Hi, we need a family of small air-driven slides for pick-and-place heads. The buyers run these machines themselves and repair them too, so a fitter must be able to change worn seals and other small wearing parts at the bench with ordinary hand tools. Each slide moves a suction cup, gripper or locating pin 10 mm out and back, level, on a guided table. Up to 1 mm extra stroke is fine, less than 10 isn't. We want three sizes, with 6, 10 and 16 mm bores, about 1,500 of each a year.

In that order of size: payload 0.85, 1.7 and 3.4 kg at 160 mm/s, or a light tool of 50, 100 and 200 g at 500 mm/s. The slides stand side by side at 18, 22 and 28 mm pitch, so nothing can stick out sideways, fittings included. Keep them under 43, 52 and 60 mm high, 70, 75 and 85 mm long when extended, and 75, 140 and 250 g. Existing tools bolt to the top or front of the table. Top patterns, across by along: M3 at 9 × 10, M4 at 11 × 10, M4 at 16 × 10. Front patterns, across by high, same threads: 9 × 15, 11 × 18, 16 × 26. The machine brackets aren't drawn yet, so the mounting holes are yours, but allow side, underside and rear.

Air is clean and filtered, normally 0.5 MPa, at most 0.7, and we test at 1.05. The machine supplies the valve, adjustable exhaust throttles and M5 fittings, and it's guarded. Position is read by the 4 mm round magnetic switches buyers already stock. We're a small machining shop with no moulding and no hardening, and two fitters assemble everything by hand.

---

Three values in a row are for the 6, 10 and 16 mm bores.

## What has to be stopped

The pistons push π/4·b²·0.5 MPa = 14, 39 and 101 N. Reaching 160 mm/s within 2 mm takes 6.4 m/s², or about 6, 11 and 22 N with the payload, so driving is easy. Stopping sizes the slide.

I allow 0.03, 0.05 and 0.1 kg for the slide's own moving parts. At full payload, ½mv² is then 0.011, 0.022 and 0.045 J. The light tools at 500 mm/s give 0.010, 0.019 and 0.038 J. I rate the stops at 0.0125, 0.025 and 0.05 J.

## Fitting an 18, 22 and 28 mm pitch

| Choice | At the brief's limits | Result |
|---|---|---|
| Ball guide beside the cylinder | 16 mm size: 20 carriage + 16 bore + three 2 mm walls = 42 mm | too wide for 28 |
| Two guide rods flanking the bore | 16 + two 6 mm rods + four 1.5 mm walls = 34 mm | too wide for 28 |
| Ball guide above the cylinder | bodies 16, 20 and 25 mm wide | chosen |

The cylinder sits low in the body and a miniature rail (5, 7 or 9 mm wide) lies in a channel on top. An L-shaped table rides on one carriage, and its leg hangs in front of the body, where the rod pushes it. Height is 39, 47 and 53.5 mm. Extended length is 59.8, 66.8 and 76.3 mm, plus up to 0.7 mm of bumper squeeze. On the largest size the carriage's wipers run between 3.2 and 42.2 mm from the front of a 46 mm rail, so they never leave it.

## A soft stop within 1 mm of extra stroke

A urethane washer on each side of the piston meets a cover. They are 2.5, 3 and 3 mm thick, of 75 Shore A. With an assumed effective modulus of 10 MPa, stiffness EA/t is 59, 128 and 318 N/mm, and the full payload's blow √(2·energy·stiffness) is about 37, 76 and 167 N.

At 0.7 MPa both washers together squeeze by 0.6 to 0.8 mm, so the stroke is 10.6 to 10.8 mm. Washers half as stiff would cut the blow by 30%, but the stroke would pass 11 mm.

## Pitch on the carriage

The load pulls at the table top while the rod holds 24.5, 30.5 and 34.5 mm lower. The payload's weight, ahead of the carriage, adds to this at the front stop.

| | 6 | 10 | 16 |
|---|---|---|---|
| Blow × height, N m | 0.91 | 2.32 | 5.76 |
| Payload's weight × 15.5, 20.5, 23 mm, N m | 0.13 | 0.34 | 0.77 |
| Carriage's static rating, N m | 1.3 | 2.8 | 7.4 |
| Factor | 1.26 | 1.05 | 1.13 |

This is the tightest point of the design. It holds only with the throttles set and the load's centre of mass no more than about 7, 2 and 5 mm above the table top, which a full payload bolted on top will hardly meet. All three factors rest on the washers' assumed modulus, so none is shown yet, least of all the middle size's 1.05.

On the smallest size two M2 screws in one row hold the table. Tipping about the end of the block, 5 mm away, loads them with 1.04/0.005 = 208 N together, on only 1.3 mm of thread. Whether that bears the preload they need has to be worked out before release. The larger sizes have four screws.

The largest table is 6 mm thick over its carriage, and 12 mm of its width keeps that thickness between and beside the screw counterbores: 6.4 N m / (12·6²/6 mm³) = 89 MPa at the front screws, about half the 170 MPa yield of 6063-T6. Fatigue at the counterbores is still to be worked out.

## The rod pushes but doesn't steer

Bolted solidly to the leg, the rod would fight the rail over every error in height between bore and channel. Instead, a collar behind the leg and a nut in front each carry a sleeve. The sleeves lock against each other inside the leg's eye, 0.1 mm longer than the leg is thick there, with 0.25 mm of room all round. The collar seats on a cone on the rod, which fixes the table's position. The nut lies below the front face, clear of tools.

## Air, covers and switches

Both working ports are at the rear, because neighbours cover the sides. The upper one extends the table. The lower one feeds a gallery under the bore to the front and retracts it. Four side ports are plugged, for slides that stand alone. Three pressed steel balls close the drilled passages. At 500 mm/s the largest piston draws 201·0.5/3.14 = 32 m/s through its 2 mm cross hole, a modest speed for compressed air.

Each cover sits in a seat wider than the free piston seal, so the seal passes the cross hole's edge untouched. A retaining ring holds each cover and comes out with pliers. At 1.05 MPa the largest ring carries 214·1.05 = 225 N.

The rear cover lies 1.6, 2.2 and 2.5 mm deep in the body, with no edge to grip. A blind thread in its outer face, M2, M2 and M3, therefore takes a pull screw. If the O-ring holds with 1 N per millimetre of its seat's circumference, which I assume, the pull is 22, 35 and 52 N. About 1 mm of full M2 thread, half of it metal, shears over π·2·1/2 = 3.1 mm², so the middle size sees the most, 35/3.1 = 11 MPa, which is little for brass.

Two keyhole grooves in each side take the switches below the surface, and their cables run out along the grooves. A ring magnet on the piston trips them. The slide itself carries no cable or hose.

## Materials and processes

| Piece | Material | Process and what it asks |
|---|---|---|
| Body | 6063-T6 | extruded, so channel and keyhole grooves run full length; sawn, milled, bore honed, hard anodised |
| Table | 6063-T6 | extruded L with the corner web in the section; sawn, milled, anodised |
| Rod | stainless 303 | turned, threaded, ground; thread reliefs at both shoulders |
| Nut, collar | stainless 303 | turned from hexagon bar |
| Piston, magnet holder, covers | brass C360; 6061-T6 on the 16 mm size | turned; piston socket broached, rear cover tapped |
| Label | PET | die cut |

On the 16 mm size these turned pieces fill about 4.8 cm³. Brass would add some 28 g and use up most of the room under the 250 g limit.

With no hardening or moulding here, we buy the guide sets, seals, bumpers, magnets, rings, balls, plugs and screws.

## Assembly and repair

1. Press the balls into the body. Build up piston and rod, and slide them in from the front.
2. Fit the front cover and its ring, then the collar. A key in the piston, through the open rear, holds the rod.
3. Screw down the rail, moving the carriage aside for each screw.
4. Slide the table on from the front, screw it to the carriage and lock the nut.
5. Close the rear, plug the side ports and leak test.

Repair runs backwards, with hexagon keys, sockets, a small screwdriver, ring pliers and flat pliers. The rear O-ring needs only the rear cover out, drawn by a 12 mm long M2 or M3 screw held in pliers. To change the rod seal, or to draw out rod and piston as one with seal and washers, nut, table and collar must come off too, which is the price of the hanging leg. The piston is locked with medium-strength threadlocker, nut and collar with low-strength, so that these two let go first.

## Check against the brief

| Target | Verdict |
|---|---|
| Stroke 10, up to +1 mm | 10.6 to 10.8 calculated at 0.7 MPa; part tolerances, with 0.2 mm left for them, to be worked out; to be tested |
| Full payload at 160 mm/s | missed for most tools bolted on top, whose centre of mass lies too high: they run slower; front tools to be tested |
| Light tool at 500 mm/s | 0.010, 0.019, 0.038 J, within the stop rating; to be tested |
| Pitch 18, 22, 28 mm | met: 16.1, 20.1, 25.1 mm wide over the label |
| Height | met: 39, 47, 53.5 mm |
| Extended length | met: at most 60.5, 67.5, 77 mm without fittings |
| Mass | estimated at about 70, 125, 210 g; to be weighed |
| Tool patterns | met: top M3 at 9 × 10, M4 at 11 × 10 and 16 × 10; front 9 × 15, 11 × 18 and 16 × 26 |
| M5 fittings | met for gaskets up to 7.7 mm across, the flat left round a rear port on the smallest size |
| Mounting | underside met, with four threads; side met, with three through holes, for single slides and the ends of a row, as the gap between neighbours is too narrow for a bracket; rear partly missed: four threads, but a bracket there crowds the rear fittings, so it suits slides that stand alone and use their side ports. Question to the buyer: may the rear bracket of a row carry the air itself, sealed on the rear ports with O-rings, and take the M5 fittings? |
| 1.05 MPa test | stresses low: 225 N on 22 mm² of ring groove is 10 MPa, and the largest cover seat's wall to a switch groove sees 1.05·8.25/1.1 = 8 MPa, against 170 MPa yield; to be tested |
| 4 mm switches | they fit the 4.2 mm grooves; switching points to be tested |
| 1,500 of each a year, two fitters | not shown: at an assumed 220 days a year, 4,500 slides are about 10 a day for each fitter; assembly has to be timed |
| Bench repair | ordinary tools reach the seals and washers, and a pull screw draws out the rear cover; to be tested is undoing the threadlocked nut and collar against the piston's thin-walled key socket, which may loosen the piston first in spite of its stronger threadlocker, above all on the smallest size; if it does, the nut has to be undone against a spanner on the collar, and the rod's tip needs a slot to hold it by while a spanner undoes the collar |

Weak spots:
- **Tall loads.** They must run slower than 160 mm/s until the carriage is changed.
- **Open throttles.** The air's push then adds to the blow, and I estimate that at least the two larger carriages exceed their rating. Before release the ports need fixed restrictors chosen for the load, as one that holds a full payload to 160 mm/s would slow the light tools too, or the new carriages a rating for this blow.
- **Thin wall.** On the smallest body 0.34 mm remains between ring groove and switch groove. It lies outside the pressure seal. The tolerances of the extrusion and of the bore's place in it must still be set to keep it.
- **Finger trap.** The gap behind the leg opens and closes by 10 mm, so the machine's guard must cover it.

## Tall tools need a stronger carriage

The model that follows doesn't have this change yet, which holds up its release. Each size needs a stronger carriage, longer or for a wider rail, its static rating worked out for the tallest full payload, whose height the buyer must name, with the margin its maker asks for under shocks. Whether it fits is still to be checked, as only 9.5, 7.5 and 8 mm of length, 4, 5 and 6.5 mm of height and about 5, 15 and 40 g are left.

design.py (build123d, millimetres) builds the pieces and their assembly, and ends with product, the parts list, where each made piece names the folder of its shop programs. Its other words: bodies: what moves as one, the first standing still; joins: how the copies of a body hold; joints: a tree, each at 0 in the pose drawn; stops: copies that meet at the end of a range; order: each copy with the way it comes from, and how far; show: about six seconds of the product at work; stands: false if it is held, hung or bolted down; mounted: what a wall, door or bench holds; carries: the load of its use; yearly: how many are made in a year; spec: the ratings, loads, sizes and flows of such a product; drives: what moves each axis; tools: tool points with their payload. Part 1 of 2:

FILE: design.py
"""Compact pneumatic guided slide in its three sizes: 6, 10 and 16 mm bore, 10 mm stroke.

Most functions take the bore b. A slide's origin lies in the middle of the lower edge of its body's front face,
and the rod points to +x. Round pieces are built about z, with +z to the front.
"""

import math

from build123d import *


BORES = (6, 10, 16)


def by_bore(*values):
    """One value for each of the 6, 10 and 16 mm slides."""
    return dict(zip(BORES, values))


STROKE = 10  # from bumper to bumper; their squeeze under air uses the tolerance of 0 to +1
STAND = by_bore((-133, -124), (-66.5, -68), (0, 0))
OUT = by_bore(3.7, 2.7, STROKE)

# ISO metric coarse threads and drilled holes
PITCH = {1: 0.25, 1.2: 0.25, 1.4: 0.3, 2: 0.4, 2.5: 0.45, 3: 0.5, 4: 0.7, 5: 0.8}
TAP_DRILL = {2: 1.6, 2.5: 2.05, 3: 2.5, 4: 3.3, 5: 4.2}
THREAD_SINK = 1.2  # countersink at a thread's mouth, in diameters
CHIP_ROOM = 2  # drilled depth under a blind thread, in pitches
DRILL_POINT = 140
BREAK = 0.3  # chamfer on edges, and lead-in on mouths and spigots
FINE_BREAK = 0.15  # on edges beside a narrow bearing face
LEAD_ANGLE = 30  # of every step that a seal passes
CAP_HEAD = {2: (3.8, 2, 1.5), 3: (5.5, 3, 2.5)}  # ISO 4762: head diameter, head height, key
LOW_CAP_HEAD = (3.8, 1.5, 1.5)  # low-head M2 socket screw
CAP_HOLE = {2: (2.4, 4.2), 3: (3.4, 6)}  # clearance hole and counterbore

# Body: extruded section
BODY_L = by_bore(41, 45, 52)
BODY_W = by_bore(16, 20, 25)
BODY_H = by_bore(31.5, 38, 43.5)
AXIS_Z = by_bore(14.5, 16.5, 19)
WALL = by_bore(1.5, 1.2, 2)
CHANNEL_Z = by_bore(29, 34, 39)
CORNER_R = 0.4
SWITCH_D = 4.2  # keyhole groove for 4 mm round magnetic switches
SWITCH_MOUTH = 3.5
SWITCH_DEPTH = 4.8
SWITCH_LIP_R = 0.8
SWITCH_OFFSET = by_bore(4, 5, 6)

# Body: mounting holes
SIDE_M = by_bore(4, 5, 5)
SIDE_X = by_bore(-4, -5, -5)
SIDE_PITCH = by_bore(14, 14, 20)
MOUNT_Z = by_bore((5, 24), (5, 28), (5.5, 32.5))
SIDE_CBORE_D = by_bore(6, 7.5, 7.5)
SIDE_CBORE_DEPTH = by_bore(3.3, 4.4, 4.4)
FIX_M = by_bore(3, 4, 4)  # threads in the table, the rear and the underside
FIX_DEPTH = by_bore(4.8, 6, 6)
REAR_ACROSS = by_bore(10.5, 13, 17)
BASE_ACROSS = by_bore(10, 13, 17)
BASE_X = by_bore((-10, -25), (-12, -27), (-12, -32))

# Body: air ports and passages
PORT_M = 5  # M5 x 0.8 for push-in fittings
PORT_DEPTH = by_bore(5.5, 6, 6)  # at the rear, for a fitting's 4 mm of thread
PORT_Z = by_bore((5, 24), (5.5, 27), (6.5, 31.5))  # retract, extend
PORT_FROM_REAR = by_bore(10, 12, 12.5)
REAR_PORT_IN = by_bore(1.5, 0, 0)  # towards the bore: clear of the rear threads, and of the floor under the upper ball
REAR_SINK = 0.1  # the rear holes are only deburred, which leaves a flat of 7.7 or more for an M5 fitting's gasket
PLUG_L = by_bore(4, 5, 5)  # the narrowest body has room for a fitting's length of thread only
PLUG_KEY = 2.5
PLUG_SUNK = 1
GALLERY_D = by_bore(3, 3.3, 3.3)  # the lower gallery, from the front
REAR_GALLERY_D = by_bore(TAP_DRILL[PORT_M], 3.3, 3.3)  # from both rear ports
REAR_GALLERY_L = by_bore((10.5, 10.5), (25, 12.5), (29, 13.5))  # lower, upper
GALLERY_LAP = 1  # where the two drills of the lower gallery meet
LINK_D = by_bore(TAP_DRILL[PORT_M], TAP_DRILL[PORT_M], 2)  # from side port to side port, across a gallery
CROSS_D = by_bore(1.5, 2, 2)  # from the galleries to the covers' seats
CROSS_X = by_bore((-11.8, -34.3), (-13.4, -37), (-13.6, -42.6))  # front and rear, each beside a seated bumper
GALLERY_BALL = 4.5  # closes the front end of the lower gallery
GALLERY_BALL_X = by_bore(-8.5, -10, -10)  # behind the mounting hole that crosses it
CROSS_BALL = 2.5
CROSS_BALL_DEPTH = 1.4
BALL_GRIP = 0.05  # interference of a sealing ball

# Body: both mouths of the bore, with DIN 472 retaining rings
MOUTH_D = by_bore(8, 12, 17)
RING_EDGE = by_bore(0.8, 1.2, 1.5)
RING_GROOVE_D = by_bore(8.4, 12.5, 17.8)
RING_SLOT = by_bore(0.9, 1.1, 1.1)
RING_T = by_bore(0.8, 1, 1)
RING_BACK = by_bore(1.1, 1.7, 2.1)
RING_LUG = by_bore(2.4, 3.4, 3.9)
RING_EYE = by_bore(1, 1.5, 1.7)
RING_GAP = by_bore(2.4, 3.6, 4.2)
RING_TURN = by_bore(90, 90, 0)  # where the gap lies: 0 is up, 90 is towards -y
SEAT_D = by_bore(7, 11, 16.5)  # of a cover; wider than the free piston seal, which so passes the cross hole untouched
SEAT_PAST = 0.3  # beyond the cross hole, where the lead-in to the bore begins

# Miniature ball guide, sizes 5, 7 and 9
RAIL_W = by_bore(5, 7, 9)
RAIL_H = by_bore(4, 4.8, 5.5)
RAIL_L = by_bore(33, 39, 46)
RAIL_Z = by_bore(28, 33, 37.5)
SEAT_CHAMFER = by_bore(0.3, 0.5, 0.8)  # leads the rail into its seat
RAIL_PITCH = by_bore(15, 15, 20)
RAIL_HOLE = by_bore(2.4, 2.4, 3.5)
RAIL_CBORE = by_bore((3.5, 1), (4.2, 2.3), (6, 3.5))  # diameter, depth
RAIL_SCREW_L = by_bore(6, 6, 6)
LOW_HEAD = 0.6  # JCIS 10-70 No. 0 pan head, for the smallest rail
GUIDE_M = by_bore(2, 2, 3)
GUIDE_H = by_bore(6, 8, 10)  # rail's underside to carriage's top
GUIDE_PLAY = 0.1  # of the rail in its seat and of the carriage in its relief
GUIDE_BALL = by_bore(0.8, 1.2, 1.6)
BALL_PITCH = 0.94  # in diameters: the balls of a circuit are one chain
TRACK_PLAY = 0.02
TRACK_Z = by_bore(2.6, 3.4, 3.9)
TRACK_GROOVE = by_bore((0.25, 0.1), (0.35, 0.2), (0.5, 0.25))  # width and depth, along the bottom of each track of the rail
RETURN_R = by_bore(0.7, 1, 1.4)  # of the balls' turn in an end cap
BALL_ROOM = 0.1  # in the return passages
RETAINER_D = by_bore(0.2, 0.25, 0.3)
CARRIAGE_W = by_bore(12, 17, 20)
CARRIAGE_GAP = by_bore(1.5, 1.5, 2.2)
CARRIAGE_PLAY = 0.15  # round the rail
BLOCK_L = by_bore(10, 13.5, 19)
CAP_L = by_bore(2.5, 3.5, 4)
WIPER_L = by_bore(0.6, 1, 1)
CAP_SET_BACK = 0.3
CAP_SCREW_M = by_bore(1, 1.2, 1.4)
CAP_SCREW_GRIP, CAP_SCREW_HOLE = 1.5, 2.2  # in the block
CAP_SCREW_HEAD = 0.4
CARRIAGE_HOLES = by_bore((0, 8), (8, 12), (10, 15))  # along, across
CARRIAGE_THREAD = by_bore(1.5, 2.5, 3)  # as sold
CARRIAGE_CORE = 0.6  # core hole under the thread

# Table
TABLE_L = by_bore(42, 49, 58)
TABLE_W = by_bore(15, 19, 24)
TABLE_TOP = by_bore(39, 47, 53.5)
TABLE_CLEAR = 1  # over the body's walls and over the base
LEG_T = by_bore(5.5, 7.5, 10)
LEG_GAP = by_bore(3.3, 4.3, 4.3)  # to the body as the rear bumper touches; the air closes it to 3, 4 and 4
WEB = by_bore(2.2, 3, 3)  # across the inner corner
WEB_R = 2
HEEL = by_bore(0.4, 1, 1)  # chamfer under the rear end
CARRIAGE_FROM_FRONT = by_bore(28.5, 36.5, 42)
RELIEF_FROM_FRONT = by_bore(19.8, 24, 26.8)
RELIEF_R = by_bore(1.7, 2.2, 1.7)
TABLE_SCREW_HEAD = by_bore(CAP_HEAD[2], LOW_CAP_HEAD, CAP_HEAD[3])
TABLE_SCREW_L = by_bore(4, 6, 5)  # 1.3, 2 and 2.5 of it enter the hardened carriage
TABLE_CBORE_DEPTH = by_bore(2.3, 2, 3.5)
TOP_FROM_FRONT = by_bore((8, 18), (11, 21), (14, 24))
TOP_DEPTH = by_bore(5, 6, 6)
TOOL_ACROSS = by_bore(9, 11, 16)
FRONT_HIGH = by_bore(15, 18, 26)
RECESS_D = by_bore(11.5, 15.5, 20.5)
RECESS_DEPTH = by_bore(3, 3.5, 4.5)

# Floating joint between rod and leg
ROD_M = by_bore(2.5, 3, 5)  # a step under the shank: it clears bush and seal, and leaves the collar a shoulder
NUT_SINK_D = by_bore(3.6, 4.3, 5.6)
NUT_AF = by_bore(7, 10, 13)
NUT_T = by_bore(2.4, 3, 3.5)
NUT_TURN = by_bore(-15, 5, 0)
COLLAR_AF = by_bore(6, 8, 11)
COLLAR_T = by_bore(2, 2.5, 3)
SLEEVE_D = by_bore(4.5, 5.5, 7)
FLOAT_ALONG = 0.1
FLOAT_ACROSS = 0.5

# Rod
ROD_D = by_bore(3, 4, 6)
ROD_PLAY = by_bore(0.04, 0.04, 0.06)  # in the front cover's bush, before its coat
TIP_SUNK = 0.2  # below the nut's face
STUD_M = by_bore(2, 3, 4)  # into the piston
STUD_L = by_bore(4.5, 5, 7)
PILOT_L = by_bore(0, 3, 3.5)  # of the rod inside the piston
GASKET_D = by_bore(None, 2.5, 4.5)  # O-ring between rod and piston
GASKET_CORD = 1

# Piston
PISTON_PLAY = 0.15
HEAD_L = by_bore(4.2, 5.6, 7)
PISTON_SEAL_D = by_bore(3.6, 6.5, 13)  # root of the groove
PISTON_SEAL_W = by_bore(1, 1.4, 1.5)
PISTON_SEAL_AT = by_bore(2.1, 3.7, 3.5)  # behind the piston's face: it stays in the honed bore as the front bumper gives
PISTON_SQUEEZE = 0.13  # of the seal's height
PISTON_KEY = by_bore(1.5, 2.5, 4)  # hexagon socket in the boss, for an ISO 2936 key
KEY_DEPTH = by_bore(2, 3, 4)
KEY_PILOT = (0.1, 0.6)  # the broach's hole: over the flats, and beyond the socket
MAGNET_D = by_bore(5.5, 8, 15)  # a switch in a groove trips beside the magnet only, not in its return field
MAGNET_HOLE = by_bore(4, 6, 8)
MAGNET_T = by_bore(2, 2.5, 4)
MAGNET_PLAY = 0.2  # twice the magnet's tolerance, filled with adhesive
BOSS_D = by_bore(3, 5, 7)  # the holder's reamed hole
HOLDER_D = by_bore(5.5, 9.5, 15)  # it backs the rear bumper as that bulges
HOLDER_T = by_bore(1.7, 2.4, 3)
HOLDER_GRIP = 0.05
BUMPER_D = by_bore(5, 8, 12.5)
BUMPER_T = by_bore(2.5, 3, 3)  # as soft as the stroke's tolerance allows, to spare the carriage
BUMPER_HOLE = by_bore(2.5, 3.9, 5.9)
BUMPER_STRETCH = 0.1  # of the rear bumper in its groove
BUMPER_GIVE = by_bore(1.5, 1.8, 1.8)  # room for the squeeze of a blow
BUMPER_VENT = (0.8, 0.4)  # width and depth of the groove that lets the air under a seated bumper
LIP_L = 0.6  # keeps the rear bumper on the boss
LIP_PLAY = 0.05  # in the holder, which it leads onto the boss

# Covers and their seals
BUSH_END_X = by_bore(-11.2, -11, -13)  # inner face of the front cover
FLANGE_L = 1  # up to the cone that stops the cover on its way in
COVER_SUNK = 0.2  # of a cover on its cone, below the ring's groove, which so stays free once both are coated
FLANGE_PLAY = 0.15
SPIGOT_PLAY = 0.1  # the coats of seat and cover take up to half of it
NOSE = by_bore(0.4, 0.6, 0.8)  # chamfer at a cover's inner end, which lets the air in
ORING_D = by_bore(5.5, 9.5, 15)
ORING_CORD = 1
FRONT_ORING_AT = by_bore(4.4, 4.7, 5)  # under the cover's outer face, behind the rod seal
REAR_ORING_AT = 3.1
PULL_THREAD = by_bore((2, 1.2), (2, 1.2), (3, 1.5))  # diameter and depth, in the rear cover's outer face for a pull screw
GLAND = 1.4  # width of an O-ring's groove, in cords
ROD_SEAL_D = by_bore(5, 6.5, 9)
ROD_SEAL_W = by_bore(1.5, 1.8, 2.1)
ROD_SEAL_LAND = 1  # in front of the rod seal
SEAL_MOUTH_D = by_bore(3.8, 5, 7.2)  # the land is bored wide: the seal goes in here, and its heel shows
SEAL_MOUTH_SINK = by_bore(0.3, 0.4, 0.6)
SEAL_ROOM = 0.3  # beside a profile seal in its groove
SEAL_SQUEEZE = 0.15  # of the rod seal's height
BOSS_ROOM = 0.4  # round the boss in the rear cover's recess

# Type label, blank
LABEL = (20, 7, 0.1)
LABEL_R = 0.5
LABEL_AT = by_bore((-17.8, 4.1), (-19.9, 5), (-24, 5.8))


def lead(step):
    """Length of the lead-in over that step in diameter."""
    return step / 2 / math.tan(math.radians(LEAD_ANGLE))


# Places that follow from these sizes
UNDER_Z = {b: BODY_H[b] + TABLE_CLEAR for b in BORES}
CARRIAGE_Z = {b: RAIL_Z[b] + GUIDE_H[b] for b in BORES}
PORT_X = {b: PORT_FROM_REAR[b] - BODY_L[b] for b in BORES}
SIDE_PORT_DEPTH = {b: PLUG_SUNK + PLUG_L[b] + 1.5 * PITCH[PORT_M] for b in BORES}
REAR_PORT_Z = {b: (PORT_Z[b][0] + REAR_PORT_IN[b], PORT_Z[b][1] - REAR_PORT_IN[b]) for b in BORES}
GALLERY_L = {b: BODY_L[b] - REAR_GALLERY_L[b][0] + GALLERY_LAP for b in BORES}
RING_DEPTH = {b: RING_EDGE[b] + RING_T[b] for b in BORES}  # the air holds cover and ring against the groove's outer wall
GROOVE_DEPTH = {b: RING_EDGE[b] + RING_SLOT[b] for b in BORES}
SHOULDER_DEPTH = {b: GROOVE_DEPTH[b] + COVER_SUNK + FLANGE_L - lead(FLANGE_PLAY) for b in BORES}
SEAT_DEPTH = {b: [depth + CROSS_D[b] / 2 + SEAT_PAST for depth in (-CROSS_X[b][0], BODY_L[b] + CROSS_X[b][1])] for b in BORES}  # front, rear
HUB_END = {b: HEAD_L[b] + MAGNET_T[b] + MAGNET_PLAY for b in BORES}
PISTON_L = {b: HUB_END[b] + HOLDER_T[b] for b in BORES}
BOSS_END = {b: PISTON_L[b] + BUMPER_T[b] + LIP_L for b in BORES}
PISTON_THREAD = {b: PILOT_L[b] + STUD_L[b] + 1.5 * PITCH[STUD_M[b]] for b in BORES}
REAR_END_X = {b: BUSH_END_X[b] - STROKE - PISTON_L[b] - 2 * BUMPER_T[b] for b in BORES}
FRONT_COVER_L = {b: -BUSH_END_X[b] - RING_DEPTH[b] for b in BORES}
REAR_COVER_L = {b: BODY_L[b] + REAR_END_X[b] - RING_DEPTH[b] for b in BORES}
SLEEVE_L = {b: (LEG_T[b] - RECESS_DEPTH[b] + FLOAT_ALONG) / 2 for b in BORES}
RAIL_SCREW_X = {b: [-(RAIL_L[b] + side * RAIL_PITCH[b]) / 2 for side in (-1, 1)] for b in BORES}
RAIL_GRIP = {b: RAIL_H[b] - RAIL_CBORE[b][1] for b in BORES}
RAIL_THREAD = {b: RAIL_SCREW_L[b] - RAIL_GRIP[b] + 2 * PITCH[GUIDE_M[b]] for b in BORES}
TIP_THREAD = {b: NUT_T[b] - TIP_SUNK + 2 * SLEEVE_L[b] + COLLAR_T[b] - lead(ROD_D[b] - ROD_M[b]) for b in BORES}  # up to the collar's seat

TABLE_X = {b: LEG_GAP[b] + LEG_T[b] + OUT[b] for b in BORES}
CARRIAGE_X = {b: TABLE_X[b] - CARRIAGE_FROM_FRONT[b] for b in BORES}
NUT_X = {b: TABLE_X[b] - RECESS_DEPTH[b] + NUT_T[b] for b in BORES}
COLLAR_X = {b: TABLE_X[b] - LEG_T[b] - FLOAT_ALONG - COLLAR_T[b] for b in BORES}
TIP_X = {b: NUT_X[b] - TIP_SUNK for b in BORES}
PISTON_X = {b: BUSH_END_X[b] - BUMPER_T[b] - STROKE + OUT[b] for b in BORES}
ROD_SHOULDER = {b: TIP_X[b] - PISTON_X[b] + PILOT_L[b] for b in BORES}  # from the tip
GASKET_AT = {b: ROD_SHOULDER[b] - PILOT_L[b] / 2 for b in BORES}  # from the tip


def half_section(outline):
    """Half section of a round shape from its outline of (diameter, z), closed along the axis."""
    points = [(d / 2, z) for d, z in outline]
    first = [(0, points[0][1])] if points[0][0] else []
    last = [(0, points[-1][1])] if points[-1][0] else []
    with BuildSketch(Plane.XZ) as half:
        Polygon(*first, *points, *last, align=None)
    return half.sketch


def ring_section(inner, outer, middle, width):
    """Half section of a groove or a flat ring."""
    with BuildSketch(Plane.XZ) as half:
        with Locations(((inner + outer) / 4, middle)):
            Rectangle((outer - inner) / 2, width)
    return half.sketch


def hole(outline):
    """The room of a round hole that is sunk from z = 0."""
    with BuildPart() as room:
        revolve(half_section(outline), Axis.Z)
    return room.part


def point_length(d):
    return d / 2 / math.tan(math.radians(DRILL_POINT / 2))


def drilled_depth(m, depth):
    return depth + CHIP_ROOM * PITCH[m]


def sunk(d, by=BREAK):
    """Outline of a hole's chamfered mouth."""
    return [(d + 2 * by, 0), (d, -by)]


def pointed(d, depth):
    """Outline of a drilled hole's end."""
    return [(d, -depth), (0, -depth - point_length(d))]


def thread_mouth(m):
    return sunk(m, (THREAD_SINK - 1) * m / 2)


def tapped(m, depth, drilled=None, sink=None):
    """The room of a thread with its countersink and its core hole."""
    mouth = sunk(m, sink) if sink else thread_mouth(m)
    return hole([*mouth, (m, -depth), (TAP_DRILL[m], -depth), *pointed(TAP_DRILL[m], drilled or drilled_depth(m, depth))])


def facing(way, *points):
    """Places for holes or screws whose mouths or heads look that way."""
    return [Location(Plane(point, z_dir=way)) for point in points]


def side_holes(b):
    """(x, z) of the three holes through the body's sides."""
    low, high = MOUNT_Z[b]
    return [(SIDE_X[b], low), (SIDE_X[b], high), (SIDE_X[b] - SIDE_PITCH[b], high)]


def base_holes(b):
    return [(x, side * BASE_ACROSS[b] / 2, 0) for x in BASE_X[b] for side in (-1, 1)]


def rear_holes(b):
    return [(-BODY_L[b], side * REAR_ACROSS[b] / 2, z) for z in MOUNT_Z[b] for side in (-1, 1)]


def rear_ports(b):
    return [(-BODY_L[b], 0, z) for z in REAR_PORT_Z[b]]


def carriage_holes(b):
    """(x, y) from the carriage's middle; the smallest has one row."""
    along, across = CARRIAGE_HOLES[b]
    return [(x, side * across / 2) for x in sorted({-along / 2, along / 2}) for side in (-1, 1)]


def top_holes(b):
    return [(-x, side * TOOL_ACROSS[b] / 2, TABLE_TOP[b]) for x in TOP_FROM_FRONT[b] for side in (-1, 1)]


def front_holes(b):
    return [(0, side * TOOL_ACROSS[b] / 2, AXIS_Z[b] + up * FRONT_HIGH[b] / 2) for up in (-1, 1) for side in (-1, 1)]


def body_section(b):
    """The extruded section in (y, z): a channel on top and two switch grooves in each side."""
    half, rows = BODY_W[b] / 2, [AXIS_Z[b] + up * SWITCH_OFFSET[b] for up in (-1, 1)]
    centre = half - SWITCH_DEPTH + SWITCH_D / 2
    with BuildSketch() as section:
        Rectangle(BODY_W[b], BODY_H[b], align=(Align.CENTER, Align.MIN))
        with Locations((0, CHANNEL_Z[b])):
            Rectangle(BODY_W[b] - 2 * WALL[b], BODY_H[b], align=(Align.CENTER, Align.MIN), mode=Mode.SUBTRACT)
        with Locations([(side * centre, z) for side in (-1, 1) for z in rows]):
            Circle(SWITCH_D / 2, mode=Mode.SUBTRACT)
        with Locations([(side * half, z) for side in (-1, 1) for z in rows]):
            Rectangle(2 * (half - centre), SWITCH_MOUTH, mode=Mode.SUBTRACT)
        corners = section.vertices().filter_by(lambda v: abs(v.X) > half - 0.01 or v.Y > CHANNEL_Z[b] - 0.01)
        lips = section.vertices().filter_by(lambda v: centre < abs(v.X) < half - 0.01 and v.Y < CHANNEL_Z[b] - 0.01)
        fillet(lips, SWITCH_LIP_R)
        fillet([v for v in section.vertices() if any(v.distance_to(c) < 0.01 for c in corners)], CORNER_R)
    return section.sketch


def mouth_room(b, depth, sink):
    """One end of the bore: the mouth with its ring groove, a cone, the cover's seat to that depth, and the lead-in to the bore."""
    mouth, seat, shoulder = MOUTH_D[b], SEAT_D[b], SHOULDER_DEPTH[b]
    outline = [*sunk(mouth, sink), (mouth, -shoulder), (seat, -shoulder - lead(mouth - seat)), (seat, -depth), (b, -depth - lead(seat - b))]
    with BuildPart() as room:
        revolve(half_section(outline), Axis.Z)
        revolve(ring_section(b, RING_GROOVE_D[b], -RING_EDGE[b] - RING_SLOT[b] / 2, RING_SLOT[b]), Axis.Z)
    return room.part


def channel_chamfer(b, x, inward):
    """What the chamfer takes from the end of the top channel that lies at x."""
    with BuildPart() as room:
        for depth, wider in ((0, BREAK), (BREAK, 0)):
            with BuildSketch(Plane.YZ.offset(x + inward * depth)):
                with Locations((0, CHANNEL_Z[b] - wider)):
                    RectangleRounded(BODY_W[b] - 2 * (WALL[b] - wider), BODY_H[b], CORNER_R + wider, align=(Align.CENTER, Align.MIN))
        loft()
    return room.part


def ball_seat_depth(ball, centre):
    """Depth of the seat for a ball whose centre is pressed in that far."""
    return centre + 0.4 * ball


def side_port_drilled(b):
    """Depth of a side port's core hole, which goes to the middle unless a smaller hole does."""
    return drilled_depth(PORT_M, SIDE_PORT_DEPTH[b]) if LINK_D[b] < TAP_DRILL[PORT_M] else BODY_W[b] / 2


def make_body(b):
    length, half = BODY_L[b], BODY_W[b] / 2
    with BuildPart() as envelope:
        Box(length, BODY_W[b], BODY_H[b], align=(Align.MAX, Align.CENTER, Align.MIN))
        chamfer(envelope.edges().filter_by(Axis.X, reverse=True), BREAK)
    with BuildPart() as body:
        with BuildSketch(Plane.YZ):
            add(body_section(b))
        extrude(amount=-length)
        add(envelope.part, mode=Mode.INTERSECT)
        add([channel_chamfer(b, 0, -1), channel_chamfer(b, -length, 1)], mode=Mode.SUBTRACT)

        # Honed cylinder bore, with a mouth, a ring groove and a cover's seat at each end
        with BuildSketch(Plane.YZ):
            with Locations((0, AXIS_Z[b])):
                Circle(b / 2)
        extrude(amount=-length, mode=Mode.SUBTRACT)
        for way, x, depth, sink in zip((1, -1), (0, -length), SEAT_DEPTH[b], (BREAK, FINE_BREAK)):
            with Locations(facing((way, 0, 0), (x, 0, AXIS_Z[b]))):
                add(mouth_room(b, depth, sink), mode=Mode.SUBTRACT)

        # Rail seat with its two threads
        flank, c = (RAIL_W[b] + GUIDE_PLAY) / 2, SEAT_CHAMFER[b]
        with BuildSketch(Plane.YZ):
            Polygon((0, RAIL_Z[b]), (flank, RAIL_Z[b]), (flank, CHANNEL_Z[b] - c), (flank + c, CHANNEL_Z[b]), (0, CHANNEL_Z[b]), align=None)
            mirror(about=Plane.YZ)
        extrude(amount=-length, mode=Mode.SUBTRACT)
        with Locations([(x, 0, RAIL_Z[b]) for x in RAIL_SCREW_X[b]]):
            add(tapped(GUIDE_M[b], RAIL_THREAD[b]), mode=Mode.SUBTRACT)

        # Mounting: counterbored through threads in the sides, and blind threads in the underside and the rear
        cbore, floor = SIDE_CBORE_D[b], SIDE_CBORE_DEPTH[b]
        thread = [(d, z - floor) for d, z in thread_mouth(SIDE_M[b])]
        for side in (-1, 1):
            with Locations(facing((0, side, 0), *[(x, side * half, z) for x, z in side_holes(b)])):
                add(hole([*sunk(cbore), (cbore, -floor), *thread, (SIDE_M[b], -half)]), mode=Mode.SUBTRACT)
        with Locations(facing((0, 0, -1), *base_holes(b))):
            add(tapped(FIX_M[b], FIX_DEPTH[b]), mode=Mode.SUBTRACT)
        with Locations(facing((-1, 0, 0), *rear_holes(b))):
            add(tapped(FIX_M[b], FIX_DEPTH[b], sink=REAR_SINK), mode=Mode.SUBTRACT)

        # Six ports, the side ones drilled across into the two galleries
        with Locations(facing((-1, 0, 0), *rear_ports(b))):
            add(tapped(PORT_M, PORT_DEPTH[b], sink=REAR_SINK), mode=Mode.SUBTRACT)
        for side in (-1, 1):
            with Locations(facing((0, side, 0), *[(PORT_X[b], side * half, z) for z in PORT_Z[b]])):
                add(tapped(PORT_M, SIDE_PORT_DEPTH[b], side_port_drilled(b)), mode=Mode.SUBTRACT)
        with BuildSketch(Plane.XZ):
            with Locations([(PORT_X[b], z) for z in PORT_Z[b]]):
                Circle(LINK_D[b] / 2)
        extrude(amount=half, both=True, mode=Mode.SUBTRACT)

        # Upper gallery, blind; lower gallery, drilled from both ends, with a ball's seat at the front
        for port, depth in zip(rear_ports(b), REAR_GALLERY_L[b]):
            with Locations(facing((-1, 0, 0), port)):
                add(hole([(REAR_GALLERY_D[b], 0), *pointed(REAR_GALLERY_D[b], depth)]), mode=Mode.SUBTRACT)
        seat = GALLERY_BALL - BALL_GRIP
        with Locations(facing((1, 0, 0), (0, 0, PORT_Z[b][0]))):
            add(hole([(GALLERY_D[b], 0), *pointed(GALLERY_D[b], GALLERY_L[b])]), mode=Mode.SUBTRACT)
            add(hole([*sunk(seat, FINE_BREAK), *pointed(seat, ball_seat_depth(GALLERY_BALL, -GALLERY_BALL_X[b]))]), mode=Mode.SUBTRACT)

        # Cross holes from the galleries into the covers' seats, each with a ball's seat
        seat = CROSS_BALL - BALL_GRIP
        for way, x, z in zip((-1, 1), CROSS_X[b], (0, RAIL_Z[b])):
            with Locations(facing((0, 0, way), (x, 0, z))):
                add(hole([(CROSS_D[b], 0), (CROSS_D[b], -abs(z - AXIS_Z[b]))]), mode=Mode.SUBTRACT)
                add(hole([*sunk(seat), *pointed(seat, ball_seat_depth(CROSS_BALL, CROSS_BALL_DEPTH))]), mode=Mode.SUBTRACT)
    return body.part


def table_outline(b):
    """Corners of the L in (x, z), from the lower front; the front face lies at x = 0."""
    leg, under, rear = -LEG_T[b], UNDER_Z[b], -TABLE_L[b]
    return [(0, TABLE_CLEAR), (0, TABLE_TOP[b]), (rear, TABLE_TOP[b]), (rear, under + HEEL[b]), (rear + HEEL[b], under),
            (leg - WEB[b], under), (leg, under - WEB[b]), (leg, TABLE_CLEAR)]


def table_section(b):
    with BuildSketch() as section:
        Polygon(*table_outline(b), align=None)
        web = table_outline(b)[5:7]
        fillet([v for v in section.vertices() if any(math.dist((v.X, v.Y), p) < 0.01 for p in web)], WEB_R)
    return section.sketch


def make_table(b):
    clear, cbore = CAP_HOLE[GUIDE_M[b]]
    with BuildPart() as table:
        with BuildSketch(Plane.XZ):
            add(table_section(b))
        extrude(amount=TABLE_W[b] / 2, both=True)
        top, front = table.faces().sort_by(Axis.Z)[-1], table.faces().sort_by(Axis.X)[-1]
        chamfer(list({*top.edges(), *front.edges()}), BREAK)

        # Relief that seats and guides the carriage, open to the rear
        with BuildSketch(Plane.XY.offset(CARRIAGE_Z[b])):
            with Locations((-RELIEF_FROM_FRONT[b], 0)):
                RectangleRounded(TABLE_L[b], CARRIAGE_W[b] + GUIDE_PLAY, RELIEF_R[b], align=(Align.MAX, Align.CENTER))
        extrude(amount=-GUIDE_H[b], mode=Mode.SUBTRACT)
        with Locations([(x - CARRIAGE_FROM_FRONT[b], y, TABLE_TOP[b]) for x, y in carriage_holes(b)]):
            floor = -TABLE_CBORE_DEPTH[b]
            add(hole([*sunk(cbore), (cbore, floor), (clear, floor), (clear, -GUIDE_H[b])]), mode=Mode.SUBTRACT)

        # Tool threads in the top and in the front; their core holes go through
        with Locations(top_holes(b)):
            add(tapped(FIX_M[b], TOP_DEPTH[b], TABLE_TOP[b] - UNDER_Z[b] + WEB[b]), mode=Mode.SUBTRACT)
        with Locations(facing((1, 0, 0), *front_holes(b))):
            add(hole([*thread_mouth(FIX_M[b]), (FIX_M[b], -LEG_T[b])]), mode=Mode.SUBTRACT)

        # Recess for the rod nut and eye for the two sleeves
        eye, floor = SLEEVE_D[b] + FLOAT_ACROSS, -RECESS_DEPTH[b]
        with Locations(facing((1, 0, 0), (0, 0, AXIS_Z[b]))):
            add(hole([*sunk(RECESS_D[b]), (RECESS_D[b], floor), (eye + 2 * BREAK, floor), (eye, floor - BREAK), (eye, -LEG_T[b])]), mode=Mode.SUBTRACT)
    return table.part


def thread_root(m):
    return m - 1.25 * PITCH[m]


def thread_end(m):
    """Outline of the chamfer at the start of an outside thread."""
    return [(thread_root(m), 0), (m, -(m - thread_root(m)) / 2)]


def rod_ends(b):
    """Outlines of the rod's two ends, each from its own tip at z = 0: the front thread and the piston's stud.

    The cone behind the front thread leads the rod seal onto the shank, and is the collar's seat.
    """
    shank = ROD_D[b] - ROD_PLAY[b]
    front = [*thread_end(ROD_M[b]), (ROD_M[b], -TIP_THREAD[b]), (shank, -TIP_THREAD[b] - lead(shank - ROD_M[b]))]
    rear = [*thread_end(STUD_M[b]), (STUD_M[b], -STUD_L[b]), (shank - 2 * FINE_BREAK, -STUD_L[b]), (shank, -STUD_L[b] - FINE_BREAK)]
    return front, rear


def stud_relief(b):
    """Diameter and width of the relief at the stud's shoulder, no deeper than the thread's root."""
    return thread_root(STUD_M[b]), 3.5 * PITCH[STUD_M[b]]


def tip_relief(b):
    """Diameter and width of the relief that lets the collar run up to its seat."""
    return thread_root(ROD_M[b]), 2 * PITCH[ROD_M[b]]


def make_rod(b):
    front, rear = rod_ends(b)
    length = ROD_SHOULDER[b] + STUD_L[b]
    with BuildPart() as rod:
        revolve(half_section([*front, *[(d, -length - z) for d, z in reversed(rear)]]), Axis.Z)
        neck, width = tip_relief(b)
        revolve(ring_section(neck, ROD_D[b], width / 2 - TIP_THREAD[b], width), Axis.Z, mode=Mode.SUBTRACT)
        neck, width = stud_relief(b)
        revolve(ring_section(neck, ROD_D[b], -ROD_SHOULDER[b] - width / 2, width), Axis.Z, mode=Mode.SUBTRACT)
        if GASKET_D[b]:
            revolve(ring_section(GASKET_D[b], ROD_D[b], -GASKET_AT[b], GLAND * GASKET_CORD), Axis.Z, mode=Mode.SUBTRACT)
    return rod.part


def piston_outline(b):
    """Head, hub for the magnet, boss for the holder, and lip for the rear bumper."""
    head, hub, c = b - PISTON_PLAY, MAGNET_HOLE[b] - MAGNET_PLAY, BREAK
    boss, lip, step = BOSS_D[b] + HOLDER_GRIP, BOSS_D[b] - LIP_PLAY, -PISTON_L[b] - BUMPER_T[b] / 2
    return [(head - 2 * c, 0), (head, -c), (head, c - HEAD_L[b]), (head - 2 * c, -HEAD_L[b]), (hub, -HEAD_L[b]), (hub, -HUB_END[b]),
            (boss, -HUB_END[b]), (boss, -PISTON_L[b]), (lip, step), (lip, c - BOSS_END[b]), (lip - 2 * c, -BOSS_END[b])]


def key_pilot(b):
    """Diameter and depth of the hole in which the socket is broached."""
    return PISTON_KEY[b] + KEY_PILOT[0], KEY_DEPTH[b] + KEY_PILOT[1]


def make_piston(b):
    m, thread = STUD_M[b], PISTON_THREAD[b]
    with BuildPart() as piston:
        revolve(half_section(piston_outline(b)), Axis.Z)
        revolve(ring_section(PISTON_SEAL_D[b], b, -PISTON_SEAL_AT[b], PISTON_SEAL_W[b] + SEAL_ROOM), Axis.Z, mode=Mode.SUBTRACT)
        revolve(ring_section(BUMPER_HOLE[b] + BUMPER_STRETCH, b, -PISTON_L[b] - BUMPER_T[b] / 2, BUMPER_T[b]), Axis.Z, mode=Mode.SUBTRACT)
        if GASKET_D[b]:  # drilled through, with a pilot bore in which the gasket seals
            add(tapped(m, thread, BOSS_END[b]), mode=Mode.SUBTRACT)
            add(hole([*sunk(ROD_D[b]), (ROD_D[b], -PILOT_L[b])]), mode=Mode.SUBTRACT)
        else:  # blind, with a plain mouth that leaves the rod's narrow shoulder its seat
            add(hole([(m, 0), (m, -thread), (TAP_DRILL[m], -thread), *pointed(TAP_DRILL[m], drilled_depth(m, thread))]), mode=Mode.SUBTRACT)

        # Hexagon socket: a key here tightens the piston, and holds the rod for collar and nut
        pilot, depth = key_pilot(b)
        with Locations(facing((0, 0, -1), (0, 0, -BOSS_END[b]))):
            add(hole([*sunk(pilot, FINE_BREAK), *pointed(pilot, depth)]), mode=Mode.SUBTRACT)
        with BuildSketch(Plane.XY.offset(-BOSS_END[b])):
            RegularPolygon(PISTON_KEY[b] / 2, 6, major_radius=False)
        extrude(amount=KEY_DEPTH[b], mode=Mode.SUBTRACT)
    return piston.part


def make_magnet_holder(b):
    with BuildPart() as holder:
        with BuildSketch():
            Circle(HOLDER_D[b] / 2)
            Circle(BOSS_D[b] / 2, mode=Mode.SUBTRACT)
        extrude(amount=-HOLDER_T[b])
        chamfer(holder.edges().group_by(Axis.Z)[-1], FINE_BREAK)
    return holder.part


def cover_outline(b, length):
    """Flange, cone and spigot of a cover, from its outer face at z = 0."""
    flange, spigot, c = MOUTH_D[b] - FLANGE_PLAY, SEAT_D[b] - SPIGOT_PLAY, FINE_BREAK
    return [(flange - 2 * c, 0), (flange, -c), (flange, -FLANGE_L), (spigot, -FLANGE_L - lead(flange - spigot)),
            (spigot, NOSE[b] - length), (spigot - 2 * NOSE[b], -length)]


def make_front_cover(b):
    length, groove, c = FRONT_COVER_L[b], ROD_SEAL_W[b] + SEAL_ROOM, BREAK
    with BuildPart() as cover:
        revolve(half_section(cover_outline(b, length)), Axis.Z)
        revolve(ring_section(ORING_D[b], MOUTH_D[b], -FRONT_ORING_AT[b], GLAND * ORING_CORD), Axis.Z, mode=Mode.SUBTRACT)
        add(hole([(ROD_D[b], 0), (ROD_D[b], c - length), (ROD_D[b] + 2 * c, -length)]), mode=Mode.SUBTRACT)
        add(hole([*sunk(SEAL_MOUTH_D[b], SEAL_MOUTH_SINK[b]), (SEAL_MOUTH_D[b], -ROD_SEAL_LAND)]), mode=Mode.SUBTRACT)
        revolve(ring_section(ROD_D[b] / 2, ROD_SEAL_D[b], -ROD_SEAL_LAND - groove / 2, groove), Axis.Z, mode=Mode.SUBTRACT)
    return cover.part


def make_rear_cover(b):
    length = REAR_COVER_L[b]
    with BuildPart() as cover:
        revolve(half_section(cover_outline(b, length)), Axis.Z)
        revolve(ring_section(ORING_D[b], MOUTH_D[b], -REAR_ORING_AT, GLAND * ORING_CORD), Axis.Z, mode=Mode.SUBTRACT)
        with BuildSketch(Plane.XY.offset(-length)):
            Circle((BOSS_D[b] + BOSS_ROOM) / 2)
        extrude(amount=LIP_L + BUMPER_GIVE[b], mode=Mode.SUBTRACT)
        add(tapped(*PULL_THREAD[b]), mode=Mode.SUBTRACT)
    return cover.part


def across_corners(flats):
    return flats / math.cos(math.radians(30))


def nut_outline(b, flats, thick):
    """Turned outline of a sleeved nut from its outer face: 30 degree chamfer, flange, sleeve."""
    face, corners, end = flats - 2 * FINE_BREAK, across_corners(flats), -thick - SLEEVE_L[b]
    drop = (corners - face) / 2 * math.tan(math.radians(30))
    return [(face, 0), (corners, -drop), (corners, -thick), (SLEEVE_D[b], -thick), (SLEEVE_D[b], end + BREAK), (SLEEVE_D[b] - 2 * BREAK, end)]


def sleeved_nut(b, flats, thick, mouth):
    """mouth: outline of the countersink in the flange."""
    length, m, c = thick + SLEEVE_L[b], ROD_M[b], FINE_BREAK
    with BuildPart() as nut:
        with BuildSketch():
            RegularPolygon(flats / 2, 6, major_radius=False)
        extrude(amount=-length)
        revolve(half_section(nut_outline(b, flats, thick)), Axis.Z, mode=Mode.INTERSECT)
        add(hole([*mouth, (m, c - length), (m + 2 * c, -length)]), mode=Mode.SUBTRACT)
    return nut.part


def make_rod_nut(b):
    return sleeved_nut(b, NUT_AF[b], NUT_T[b], sunk(ROD_M[b], (NUT_SINK_D[b] - ROD_M[b]) / 2))


def make_rod_collar(b):
    """Its countersink seats on the rod's cone, which fixes the table's place along the rod."""
    return sleeved_nut(b, COLLAR_AF[b], COLLAR_T[b], [(ROD_D[b], 0), (ROD_M[b], -lead(ROD_D[b] - ROD_M[b]))])


def make_label():
    with BuildPart() as label:
        with BuildSketch():
            RectangleRounded(LABEL[0], LABEL[1], LABEL_R)
        extrude(amount=LABEL[2])
    return label.part


# Bought: the ball guide. Its pieces stand on the rail's underside, about the middle of the rail or of the carriage.
def rail_section(b):
    """The rail in (y, z), with a grooved ball track in each flank."""
    wide, deep = TRACK_GROOVE[b]
    with BuildSketch(Plane.YZ) as section:
        Rectangle(RAIL_W[b], RAIL_H[b], align=(Align.CENTER, Align.MIN))
        chamfer(section.vertices(), FINE_BREAK)
        with Locations([(side * track_y(b), TRACK_Z[b]) for side in (-1, 1)]):
            Circle(GUIDE_BALL[b] / 2, mode=Mode.SUBTRACT)
            Rectangle(GUIDE_BALL[b] + 2 * deep, wide, mode=Mode.SUBTRACT)
    return section.sketch


def track_y(b):
    return (RAIL_W[b] + CARRIAGE_PLAY) / 2


def circuit_middle(b):
    return track_y(b) + RETURN_R[b]


def retainer_places(b):
    """(y, z) of the two wires that keep the loaded balls in the carriage."""
    return [(side * (track_y(b) + RETAINER_D[b] + CARRIAGE_PLAY), TRACK_Z[b] - GUIDE_BALL[b] / 2 - RETAINER_D[b]) for side in (-1, 1)]


def cap_screw_holes(b):
    """(y, z) of the two screws that hold a wiper and an end cap to the block."""
    return [(side * (track_y(b) + CAP_SCREW_M[b] / 2), RAIL_H[b] + CAP_SCREW_M[b] / 2) for side in (-1, 1)]


def cap_screw_length(b):
    return WIPER_L[b] + CAP_L[b] + CAP_SCREW_GRIP


def make_rail(b):
    cbore, depth = RAIL_CBORE[b]
    with BuildPart() as rail:
        extrude(rail_section(b), amount=RAIL_L[b] / 2, both=True)
        with Locations((0, 0, RAIL_H[b])):
            with GridLocations(RAIL_PITCH[b], 0, 2, 1):
                CounterBoreHole(RAIL_HOLE[b] / 2, cbore / 2, depth)
    return rail.part


def saddle_section(b, set_back, play):
    """A part of the carriage in (y, z): it straddles the rail."""
    with BuildSketch(Plane.YZ) as section:
        with Locations((0, CARRIAGE_GAP[b])):
            Rectangle(CARRIAGE_W[b] - 2 * set_back, GUIDE_H[b] - CARRIAGE_GAP[b] - set_back, align=(Align.CENTER, Align.MIN))
        chamfer(section.vertices(), BREAK)
        Rectangle(RAIL_W[b] + 2 * play, RAIL_H[b] + play, align=(Align.CENTER, Align.MIN), mode=Mode.SUBTRACT)
    return section.sketch


def cap_screw_section(b, x=0):
    with BuildSketch(Plane.YZ.offset(x)) as section:
        with Locations(cap_screw_holes(b)):
            Circle(CAP_SCREW_M[b] / 2)
    return section.sketch


def make_carriage(b):
    m, depth = GUIDE_M[b], CARRIAGE_THREAD[b]
    with BuildPart() as block:
        extrude(saddle_section(b, 0, CARRIAGE_PLAY), amount=BLOCK_L[b] / 2, both=True)
        with BuildSketch(Plane.YZ):
            with Locations([(side * track_y(b), TRACK_Z[b]) for side in (-1, 1)]):
                Circle(GUIDE_BALL[b] / 2)
            with Locations([(side * (track_y(b) + 2 * RETURN_R[b]), TRACK_Z[b]) for side in (-1, 1)]):
                Circle((GUIDE_BALL[b] + BALL_ROOM) / 2)
            with Locations(retainer_places(b)):
                Circle(RETAINER_D[b] / 2)
        extrude(amount=BLOCK_L[b] / 2, both=True, mode=Mode.SUBTRACT)
        with Locations([(x, y, GUIDE_H[b]) for x, y in carriage_holes(b)]):
            add(hole([(m, 0), (m, -depth), (TAP_DRILL[m], -depth), *pointed(TAP_DRILL[m], depth + CARRIAGE_CORE)]), mode=Mode.SUBTRACT)
        for end in (-1, 1):
            extrude(cap_screw_section(b, end * BLOCK_L[b] / 2), amount=CAP_SCREW_HOLE, both=True, mode=Mode.SUBTRACT)
    return block.part


def make_end_cap(b):
    """It lies against the block at x = 0 and turns both rows of balls into the return passages."""
    with BuildPart() as cap:
        extrude(saddle_section(b, CAP_SET_BACK, CARRIAGE_PLAY), amount=CAP_L[b], dir=(1, 0, 0))
        extrude(cap_screw_section(b), amount=CAP_L[b], mode=Mode.SUBTRACT)
        with Locations([(0, side * circuit_middle(b), TRACK_Z[b]) for side in (-1, 1)]):
            Torus(RETURN_R[b], (GUIDE_BALL[b] + BALL_ROOM) / 2, mode=Mode.SUBTRACT)
    return cap.part


def make_wiper(b):
    with BuildPart() as wiper:
        extrude(saddle_section(b, 2 * CAP_SET_BACK, GUIDE_PLAY / 2), amount=WIPER_L[b], dir=(1, 0, 0))
        extrude(cap_screw_section(b), amount=WIPER_L[b], mode=Mode.SUBTRACT)
    return wiper.part


def make_ball_circuit(b):
    """One full circuit of balls about its own middle."""
    path = SlotCenterToCenter(BLOCK_L[b], 2 * RETURN_R[b]).wire()
    count = math.ceil(path.length / (BALL_PITCH * GUIDE_BALL[b]))
    with BuildPart() as circuit:
        with Locations([path.position_at(k / count) for k in range(count)]):
            Sphere((GUIDE_BALL[b] - TRACK_PLAY) / 2)
    return circuit.part


def make_retainer(b):
    with BuildPart() as wire:
        Cylinder(RETAINER_D[b] / 2, BLOCK_L[b], rotation=(0, 90, 0))
    return wire.part


# Bought: seals, rings and fasteners. Rubber parts are drawn free, a little larger than their grooves.
def make_oring(bore, cord):
    with BuildPart() as ring:
        Torus((bore + cord) / 2, cord / 2)
    return ring.part


def make_piston_seal(b):
    """Slim double-acting ring: two round lips and a waist that springs."""
    inner, width = PISTON_SEAL_D[b] / 2, PISTON_SEAL_W[b]
    height = (b / 2 - inner) / (1 - PISTON_SQUEEZE)
    with BuildPart() as seal:
        with BuildSketch(Plane.XZ):
            with Locations((inner + height / 2, 0)):
                RectangleRounded(height, width, 0.4 * width)
            with Locations([(inner + height / 2 + side * height / 12, side * width / 2) for side in (-1, 1)]):
                Circle(width / 6, mode=Mode.SUBTRACT)
        revolve(axis=Axis.Z)
    return seal.part


def make_rod_seal(b):
    """Lipped ring with its heel on z = 0; the lips open to -z, towards the pressure."""
    inner, outer, width = ROD_D[b] / 2, ROD_SEAL_D[b] / 2, ROD_SEAL_W[b]
    height = outer - inner
    lip = height * SEAL_SQUEEZE / 2
    with BuildPart() as seal:
        with BuildSketch(Plane.XZ):
            Polygon((inner + lip, 0), (inner - lip, -0.8 * width), (inner + 0.25 * height, -width), (inner + height / 2, -0.5 * width),
                    (outer - 0.25 * height, -width), (outer + lip, -0.8 * width), (outer - lip, 0), align=None)
        revolve(axis=Axis.Z)
    return seal.part


def flat_ring(outer, inner, thick):
    with BuildPart() as ring:
        with BuildSketch():
            Circle(outer / 2)
            Circle(inner / 2, mode=Mode.SUBTRACT)
        extrude(amount=-thick)
    return ring.part


def make_bumper(b):
    """Moulded washer with an air groove across each face."""
    wide, deep = BUMPER_VENT
    with BuildPart() as bumper:
        add(flat_ring(BUMPER_D[b], BUMPER_HOLE[b], BUMPER_T[b]))
        with Locations(Pos(0, 0, 0), Pos(0, 0, -BUMPER_T[b]) * Rot(0, 0, 90)):
            Box(b, wide, 2 * deep, mode=Mode.SUBTRACT)
    return bumper.part


def make_magnet(b):
    return flat_ring(MAGNET_D[b], MAGNET_HOLE[b], MAGNET_T[b])


def make_retaining_ring(b):
    """DIN 472, sprung into its groove, on z = 0 with its gap to -x."""
    outer, back, eye = RING_GROOVE_D[b] / 2, RING_BACK[b], RING_EYE[b]
    reach = outer - RING_LUG[b] + eye
    turn = math.degrees(math.asin((RING_GAP[b] / 2 + eye) / reach))
    eyes = [Rot(0, 0, side * turn) * Pos(-reach, 0) for side in (-1, 1)]
    with BuildPart() as ring:
        with BuildSketch():
            Circle(outer)
            with Locations((-0.2 * back, 0)):
                Circle(outer - 0.8 * back, mode=Mode.SUBTRACT)
            Polygon((0, 0), *[Vector(-4 * outer, 0).rotate(Axis.Z, side * turn) for side in (-1, 1)], align=None, mode=Mode.SUBTRACT)
            with Locations(eyes):
                Circle(eye)
                Rectangle(RING_LUG[b], 2 * eye, align=(Align.MAX, Align.CENTER))
            Circle(outer, mode=Mode.INTERSECT)
            with Locations(eyes):
                Circle(eye / 2, mode=Mode.SUBTRACT)
        extrude(amount=RING_T[b])
    return ring.part


def make_ball(d):
    with BuildPart() as ball:
        Sphere(d / 2)
    return ball.part


def shank_outline(m, length):
    tip = 0.12 * m
    return [(m, 0), (m, tip - length), (m - 2 * tip, -length)]


def make_cap_screw(m, length, sizes=None):
    head, high, key = sizes or CAP_HEAD[m]
    with BuildPart() as screw:
        revolve(half_section([(0.91 * head, high), (head, 0.9 * high), (head, 0), *shank_outline(m, length)]), Axis.Z)
        with BuildSketch(Plane.XY.offset(high)):
            RegularPolygon(key / 2, 6, major_radius=False)
        extrude(amount=-0.55 * high, mode=Mode.SUBTRACT)
    return screw.part


def make_low_head_screw(m, length, high=LOW_HEAD):
    head = 1.5 * m
    with BuildPart() as screw:
        revolve(half_section([(0.8 * head, high), (head, 0.6 * high), (head, 0), *shank_outline(m, length)]), Axis.Z)
        with BuildSketch(Plane.XY.offset(high)):
            Rectangle(m, m / 5)
            Rectangle(m / 5, m)
        extrude(amount=-0.8 * high, mode=Mode.SUBTRACT)
    return screw.part


def make_end_cap_screw(b):
    return make_low_head_screw(CAP_SCREW_M[b], cap_screw_length(b), CAP_SCREW_HEAD)


def make_table_screw(b):
    return make_cap_screw(GUIDE_M[b], TABLE_SCREW_L[b], TABLE_SCREW_HEAD[b])

def make_plug(b):
    with BuildPart() as plug:
        revolve(half_section([(PORT_M - 2 * BREAK, 0), (PORT_M, -BREAK), *shank_outline(PORT_M, PLUG_L[b])[1:]]), Axis.Z)
        with BuildSketch():
            RegularPolygon(PLUG_KEY / 2, 6, major_radius=False)
        extrude(amount=-0.4 * PLUG_L[b], mode=Mode.SUBTRACT)
    return plug.part


# Places of the copies
def at(b, x=0, y=0, z=0):
    return Pos(STAND[b][0] + x, STAND[b][1] + y, z)


def on_axis(b, x, way=1, turn=0):
    """On the rod's axis, with the piece's z to the front (1) or to the rear (-1)."""
    return at(b, x, 0, AXIS_Z[b]) * Rot(turn, 0, 0) * Rot(0, way * 90, 0)


def cover_places(b, front=0, rear=0, turn=0):
    """That deep under the outer faces of the front and the rear cover, looking outward."""
    return [on_axis(b, -RING_DEPTH[b] - front, 1, turn), on_axis(b, RING_DEPTH[b] + rear - BODY_L[b], -1, turn)]


def bumper_places(b):
    return [on_axis(b, PISTON_X[b] + BUMPER_T[b]), on_axis(b, PISTON_X[b] - PISTON_L[b])]


def carriage_place(b):
    return at(b, CARRIAGE_X[b], 0, RAIL_Z[b])


def carriage_ends(b, beyond):
    return [carriage_place(b) * Rot(0, 0, turn) * Pos(BLOCK_L[b] / 2 + beyond, 0, 0) for turn in (0, 180)]


def cap_screw_places(b):
    return [end * Pos(0, y, z) * Rot(0, 90, 0) for end in carriage_ends(b, CAP_L[b] + WIPER_L[b]) for y, z in cap_screw_holes(b)]


def circuit_places(b):
    return [carriage_place(b) * Pos(0, side * circuit_middle(b), TRACK_Z[b]) for side in (-1, 1)]


def rail_screw_places(b):
    return [at(b, x, 0, RAIL_Z[b] + RAIL_GRIP[b]) for x in RAIL_SCREW_X[b]]


def table_screw_places(b):
    return [at(b, CARRIAGE_X[b] + x, y, TABLE_TOP[b] - TABLE_CBORE_DEPTH[b]) for x, y in carriage_holes(b)]


def plug_places(b):
    return [at(b, PORT_X[b], side * (BODY_W[b] / 2 - PLUG_SUNK), z) * Rot(-side * 90, 0, 0) for side in (-1, 1) for z in PORT_Z[b]]


def cross_ball_places(b):
    return [at(b, x, 0, z) for x, z in zip(CROSS_X[b], (CROSS_BALL_DEPTH, RAIL_Z[b] - CROSS_BALL_DEPTH))]


def label_place(b):
    return at(b, LABEL_AT[b][0], -BODY_W[b] / 2, LABEL_AT[b][1]) * Rot(90, 0, 0)


def copies(piece, places):
    return [place * piece for place in places]


if __name__ == "__main__":
    label, gallery_ball, cross_ball = make_label(), make_ball(GALLERY_BALL), make_ball(CROSS_BALL)
    assembly = Compound(children=[
        at(6) * make_body(6),  # Body 6-1
        at(6, TABLE_X[6]) * make_table(6),  # Table 6-1
        on_axis(6, TIP_X[6]) * make_rod(6),  # Rod 6-1
        on_axis(6, NUT_X[6], 1, NUT_TURN[6]) * make_rod_nut(6),  # Rod nut 6-1
        on_axis(6, COLLAR_X[6], -1) * make_rod_collar(6),  # Rod collar 6-1
        on_axis(6, PISTON_X[6]) * make_piston(6),  # Piston 6-1
        on_axis(6, PISTON_X[6] - PISTON_SEAL_AT[6]) * make_piston_seal(6),  # Piston seal 6-1
        on_axis(6, PISTON_X[6] - HEAD_L[6]) * make_magnet(6),  # Magnet 6-1
        on_axis(6, PISTON_X[6] - HUB_END[6]) * make_magnet_holder(6),  # Magnet holder 6-1
        *copies(make_bumper(6), bumper_places(6)),  # Bumper 6
        on_axis(6, -RING_DEPTH[6]) * make_front_cover(6),  # Front cover 6-1
        on_axis(6, -RING_DEPTH[6] - ROD_SEAL_LAND) * make_rod_seal(6),  # Rod seal 6-1
        on_axis(6, RING_DEPTH[6] - BODY_L[6], -1) * make_rear_cover(6),  # Rear cover 6-1
        *copies(make_oring(ORING_D[6], ORING_CORD), cover_places(6, FRONT_ORING_AT[6], REAR_ORING_AT)),  # Cover O-ring 6
        *copies(make_retaining_ring(6), cover_places(6, turn=RING_TURN[6])),  # Retaining ring 6
        at(6, -RAIL_L[6] / 2, 0, RAIL_Z[6]) * make_rail(6),  # Rail 6-1
        carriage_place(6) * make_carriage(6),  # Carriage 6-1
        *copies(make_end_cap(6), carriage_ends(6, 0)),  # End cap 6
        *copies(make_wiper(6), carriage_ends(6, CAP_L[6])),  # Wiper 6
        *copies(make_end_cap_screw(6), cap_screw_places(6)),  # End cap screw 6
        *copies(make_ball_circuit(6), circuit_places(6)),  # Ball circuit 6
        *copies(make_retainer(6), [carriage_place(6) * Pos(0, y, z) for y, z in retainer_places(6)]),  # Ball retainer 6
        *copies(make_low_head_screw(GUIDE_M[6], RAIL_SCREW_L[6]), rail_screw_places(6)),  # Rail screw 6
        *copies(make_table_screw(6), table_screw_places(6)),  # Table screw 6
        *copies(make_plug(6), plug_places(6)),  # Port plug 6

        at(10) * make_body(10),  # Body 10-1
        at(10, TABLE_X[10]) * make_table(10),  # Table 10-1
        on_axis(10, TIP_X[10]) * make_rod(10),  # Rod 10-1
        on_axis(10, NUT_X[10], 1, NUT_TURN[10]) * make_rod_nut(10),  # Rod nut 10-1
        on_axis(10, COLLAR_X[10], -1) * make_rod_collar(10),  # Rod collar 10-1
        on_axis(10, PISTON_X[10]) * make_piston(10),  # Piston 10-1
        on_axis(10, PISTON_X[10] - PISTON_SEAL_AT[10]) * make_piston_seal(10),  # Piston seal 10-1
        on_axis(10, TIP_X[10] - GASKET_AT[10]) * make_oring(GASKET_D[10], GASKET_CORD),  # Piston gasket 10-1
        on_axis(10, PISTON_X[10] - HEAD_L[10]) * make_magnet(10),  # Magnet 10-1
        on_axis(10, PISTON_X[10] - HUB_END[10]) * make_magnet_holder(10),  # Magnet holder 10-1
        *copies(make_bumper(10), bumper_places(10)),  # Bumper 10
        on_axis(10, -RING_DEPTH[10]) * make_front_cover(10),  # Front cover 10-1
        on_axis(10, -RING_DEPTH[10] - ROD_SEAL_LAND) * make_rod_seal(10),  # Rod seal 10-1
        on_axis(10, RING_DEPTH[10] - BODY_L[10], -1) * make_rear_cover(10),  # Rear cover 10-1
        *copies(make_oring(ORING_D[10], ORING_CORD), cover_places(10, FRONT_ORING_AT[10], REAR_ORING_AT)),  # Cover O-ring 10
        *copies(make_retaining_ring(10), cover_places(10, turn=RING_TURN[10])),  # Retaining ring 10
        at(10, -RAIL_L[10] / 2, 0, RAIL_Z[10]) * make_rail(10),  # Rail 10-1
        carriage_place(10) * make_carriage(10),  # Carriage 10-1
        *copies(make_end_cap(10), carriage_ends(10, 0)),  # End cap 10
        *copies(make_wiper(10), carriage_ends(10, CAP_L[10])),  # Wiper 10
        *copies(make_end_cap_screw(10), cap_screw_places(10)),  # End cap screw 10
        *copies(make_ball_circuit(10), circuit_places(10)),  # Ball circuit 10
        *copies(make_retainer(10), [carriage_place(10) * Pos(0, y, z) for y, z in retainer_places(10)]),  # Ball retainer 10
        *copies(make_cap_screw(GUIDE_M[10], RAIL_SCREW_L[10]), rail_screw_places(10)),  # Rail screw 10
        *copies(make_table_screw(10), table_screw_places(10)),  # Table screw 10
        *copies(make_plug(10), plug_places(10)),  # Port plug 10

        at(16) * make_body(16),  # Body 16-1
        at(16, TABLE_X[16]) * make_table(16),  # Table 16-1
        on_axis(16, TIP_X[16]) * make_rod(16),  # Rod 16-1
        on_axis(16, NUT_X[16], 1, NUT_TURN[16]) * make_rod_nut(16),  # Rod nut 16-1
        on_axis(16, COLLAR_X[16], -1) * make_rod_collar(16),  # Rod collar 16-1
        on_axis(16, PISTON_X[16]) * make_piston(16),  # Piston 16-1
        on_axis(16, PISTON_X[16] - PISTON_SEAL_AT[16]) * make_piston_seal(16),  # Piston seal 16-1
        on_axis(16, TIP_X[16] - GASKET_AT[16]) * make_oring(GASKET_D[16], GASKET_CORD),  # Piston gasket 16-1
        on_axis(16, PISTON_X[16] - HEAD_L[16]) * make_magnet(16),  # Magnet 16-1
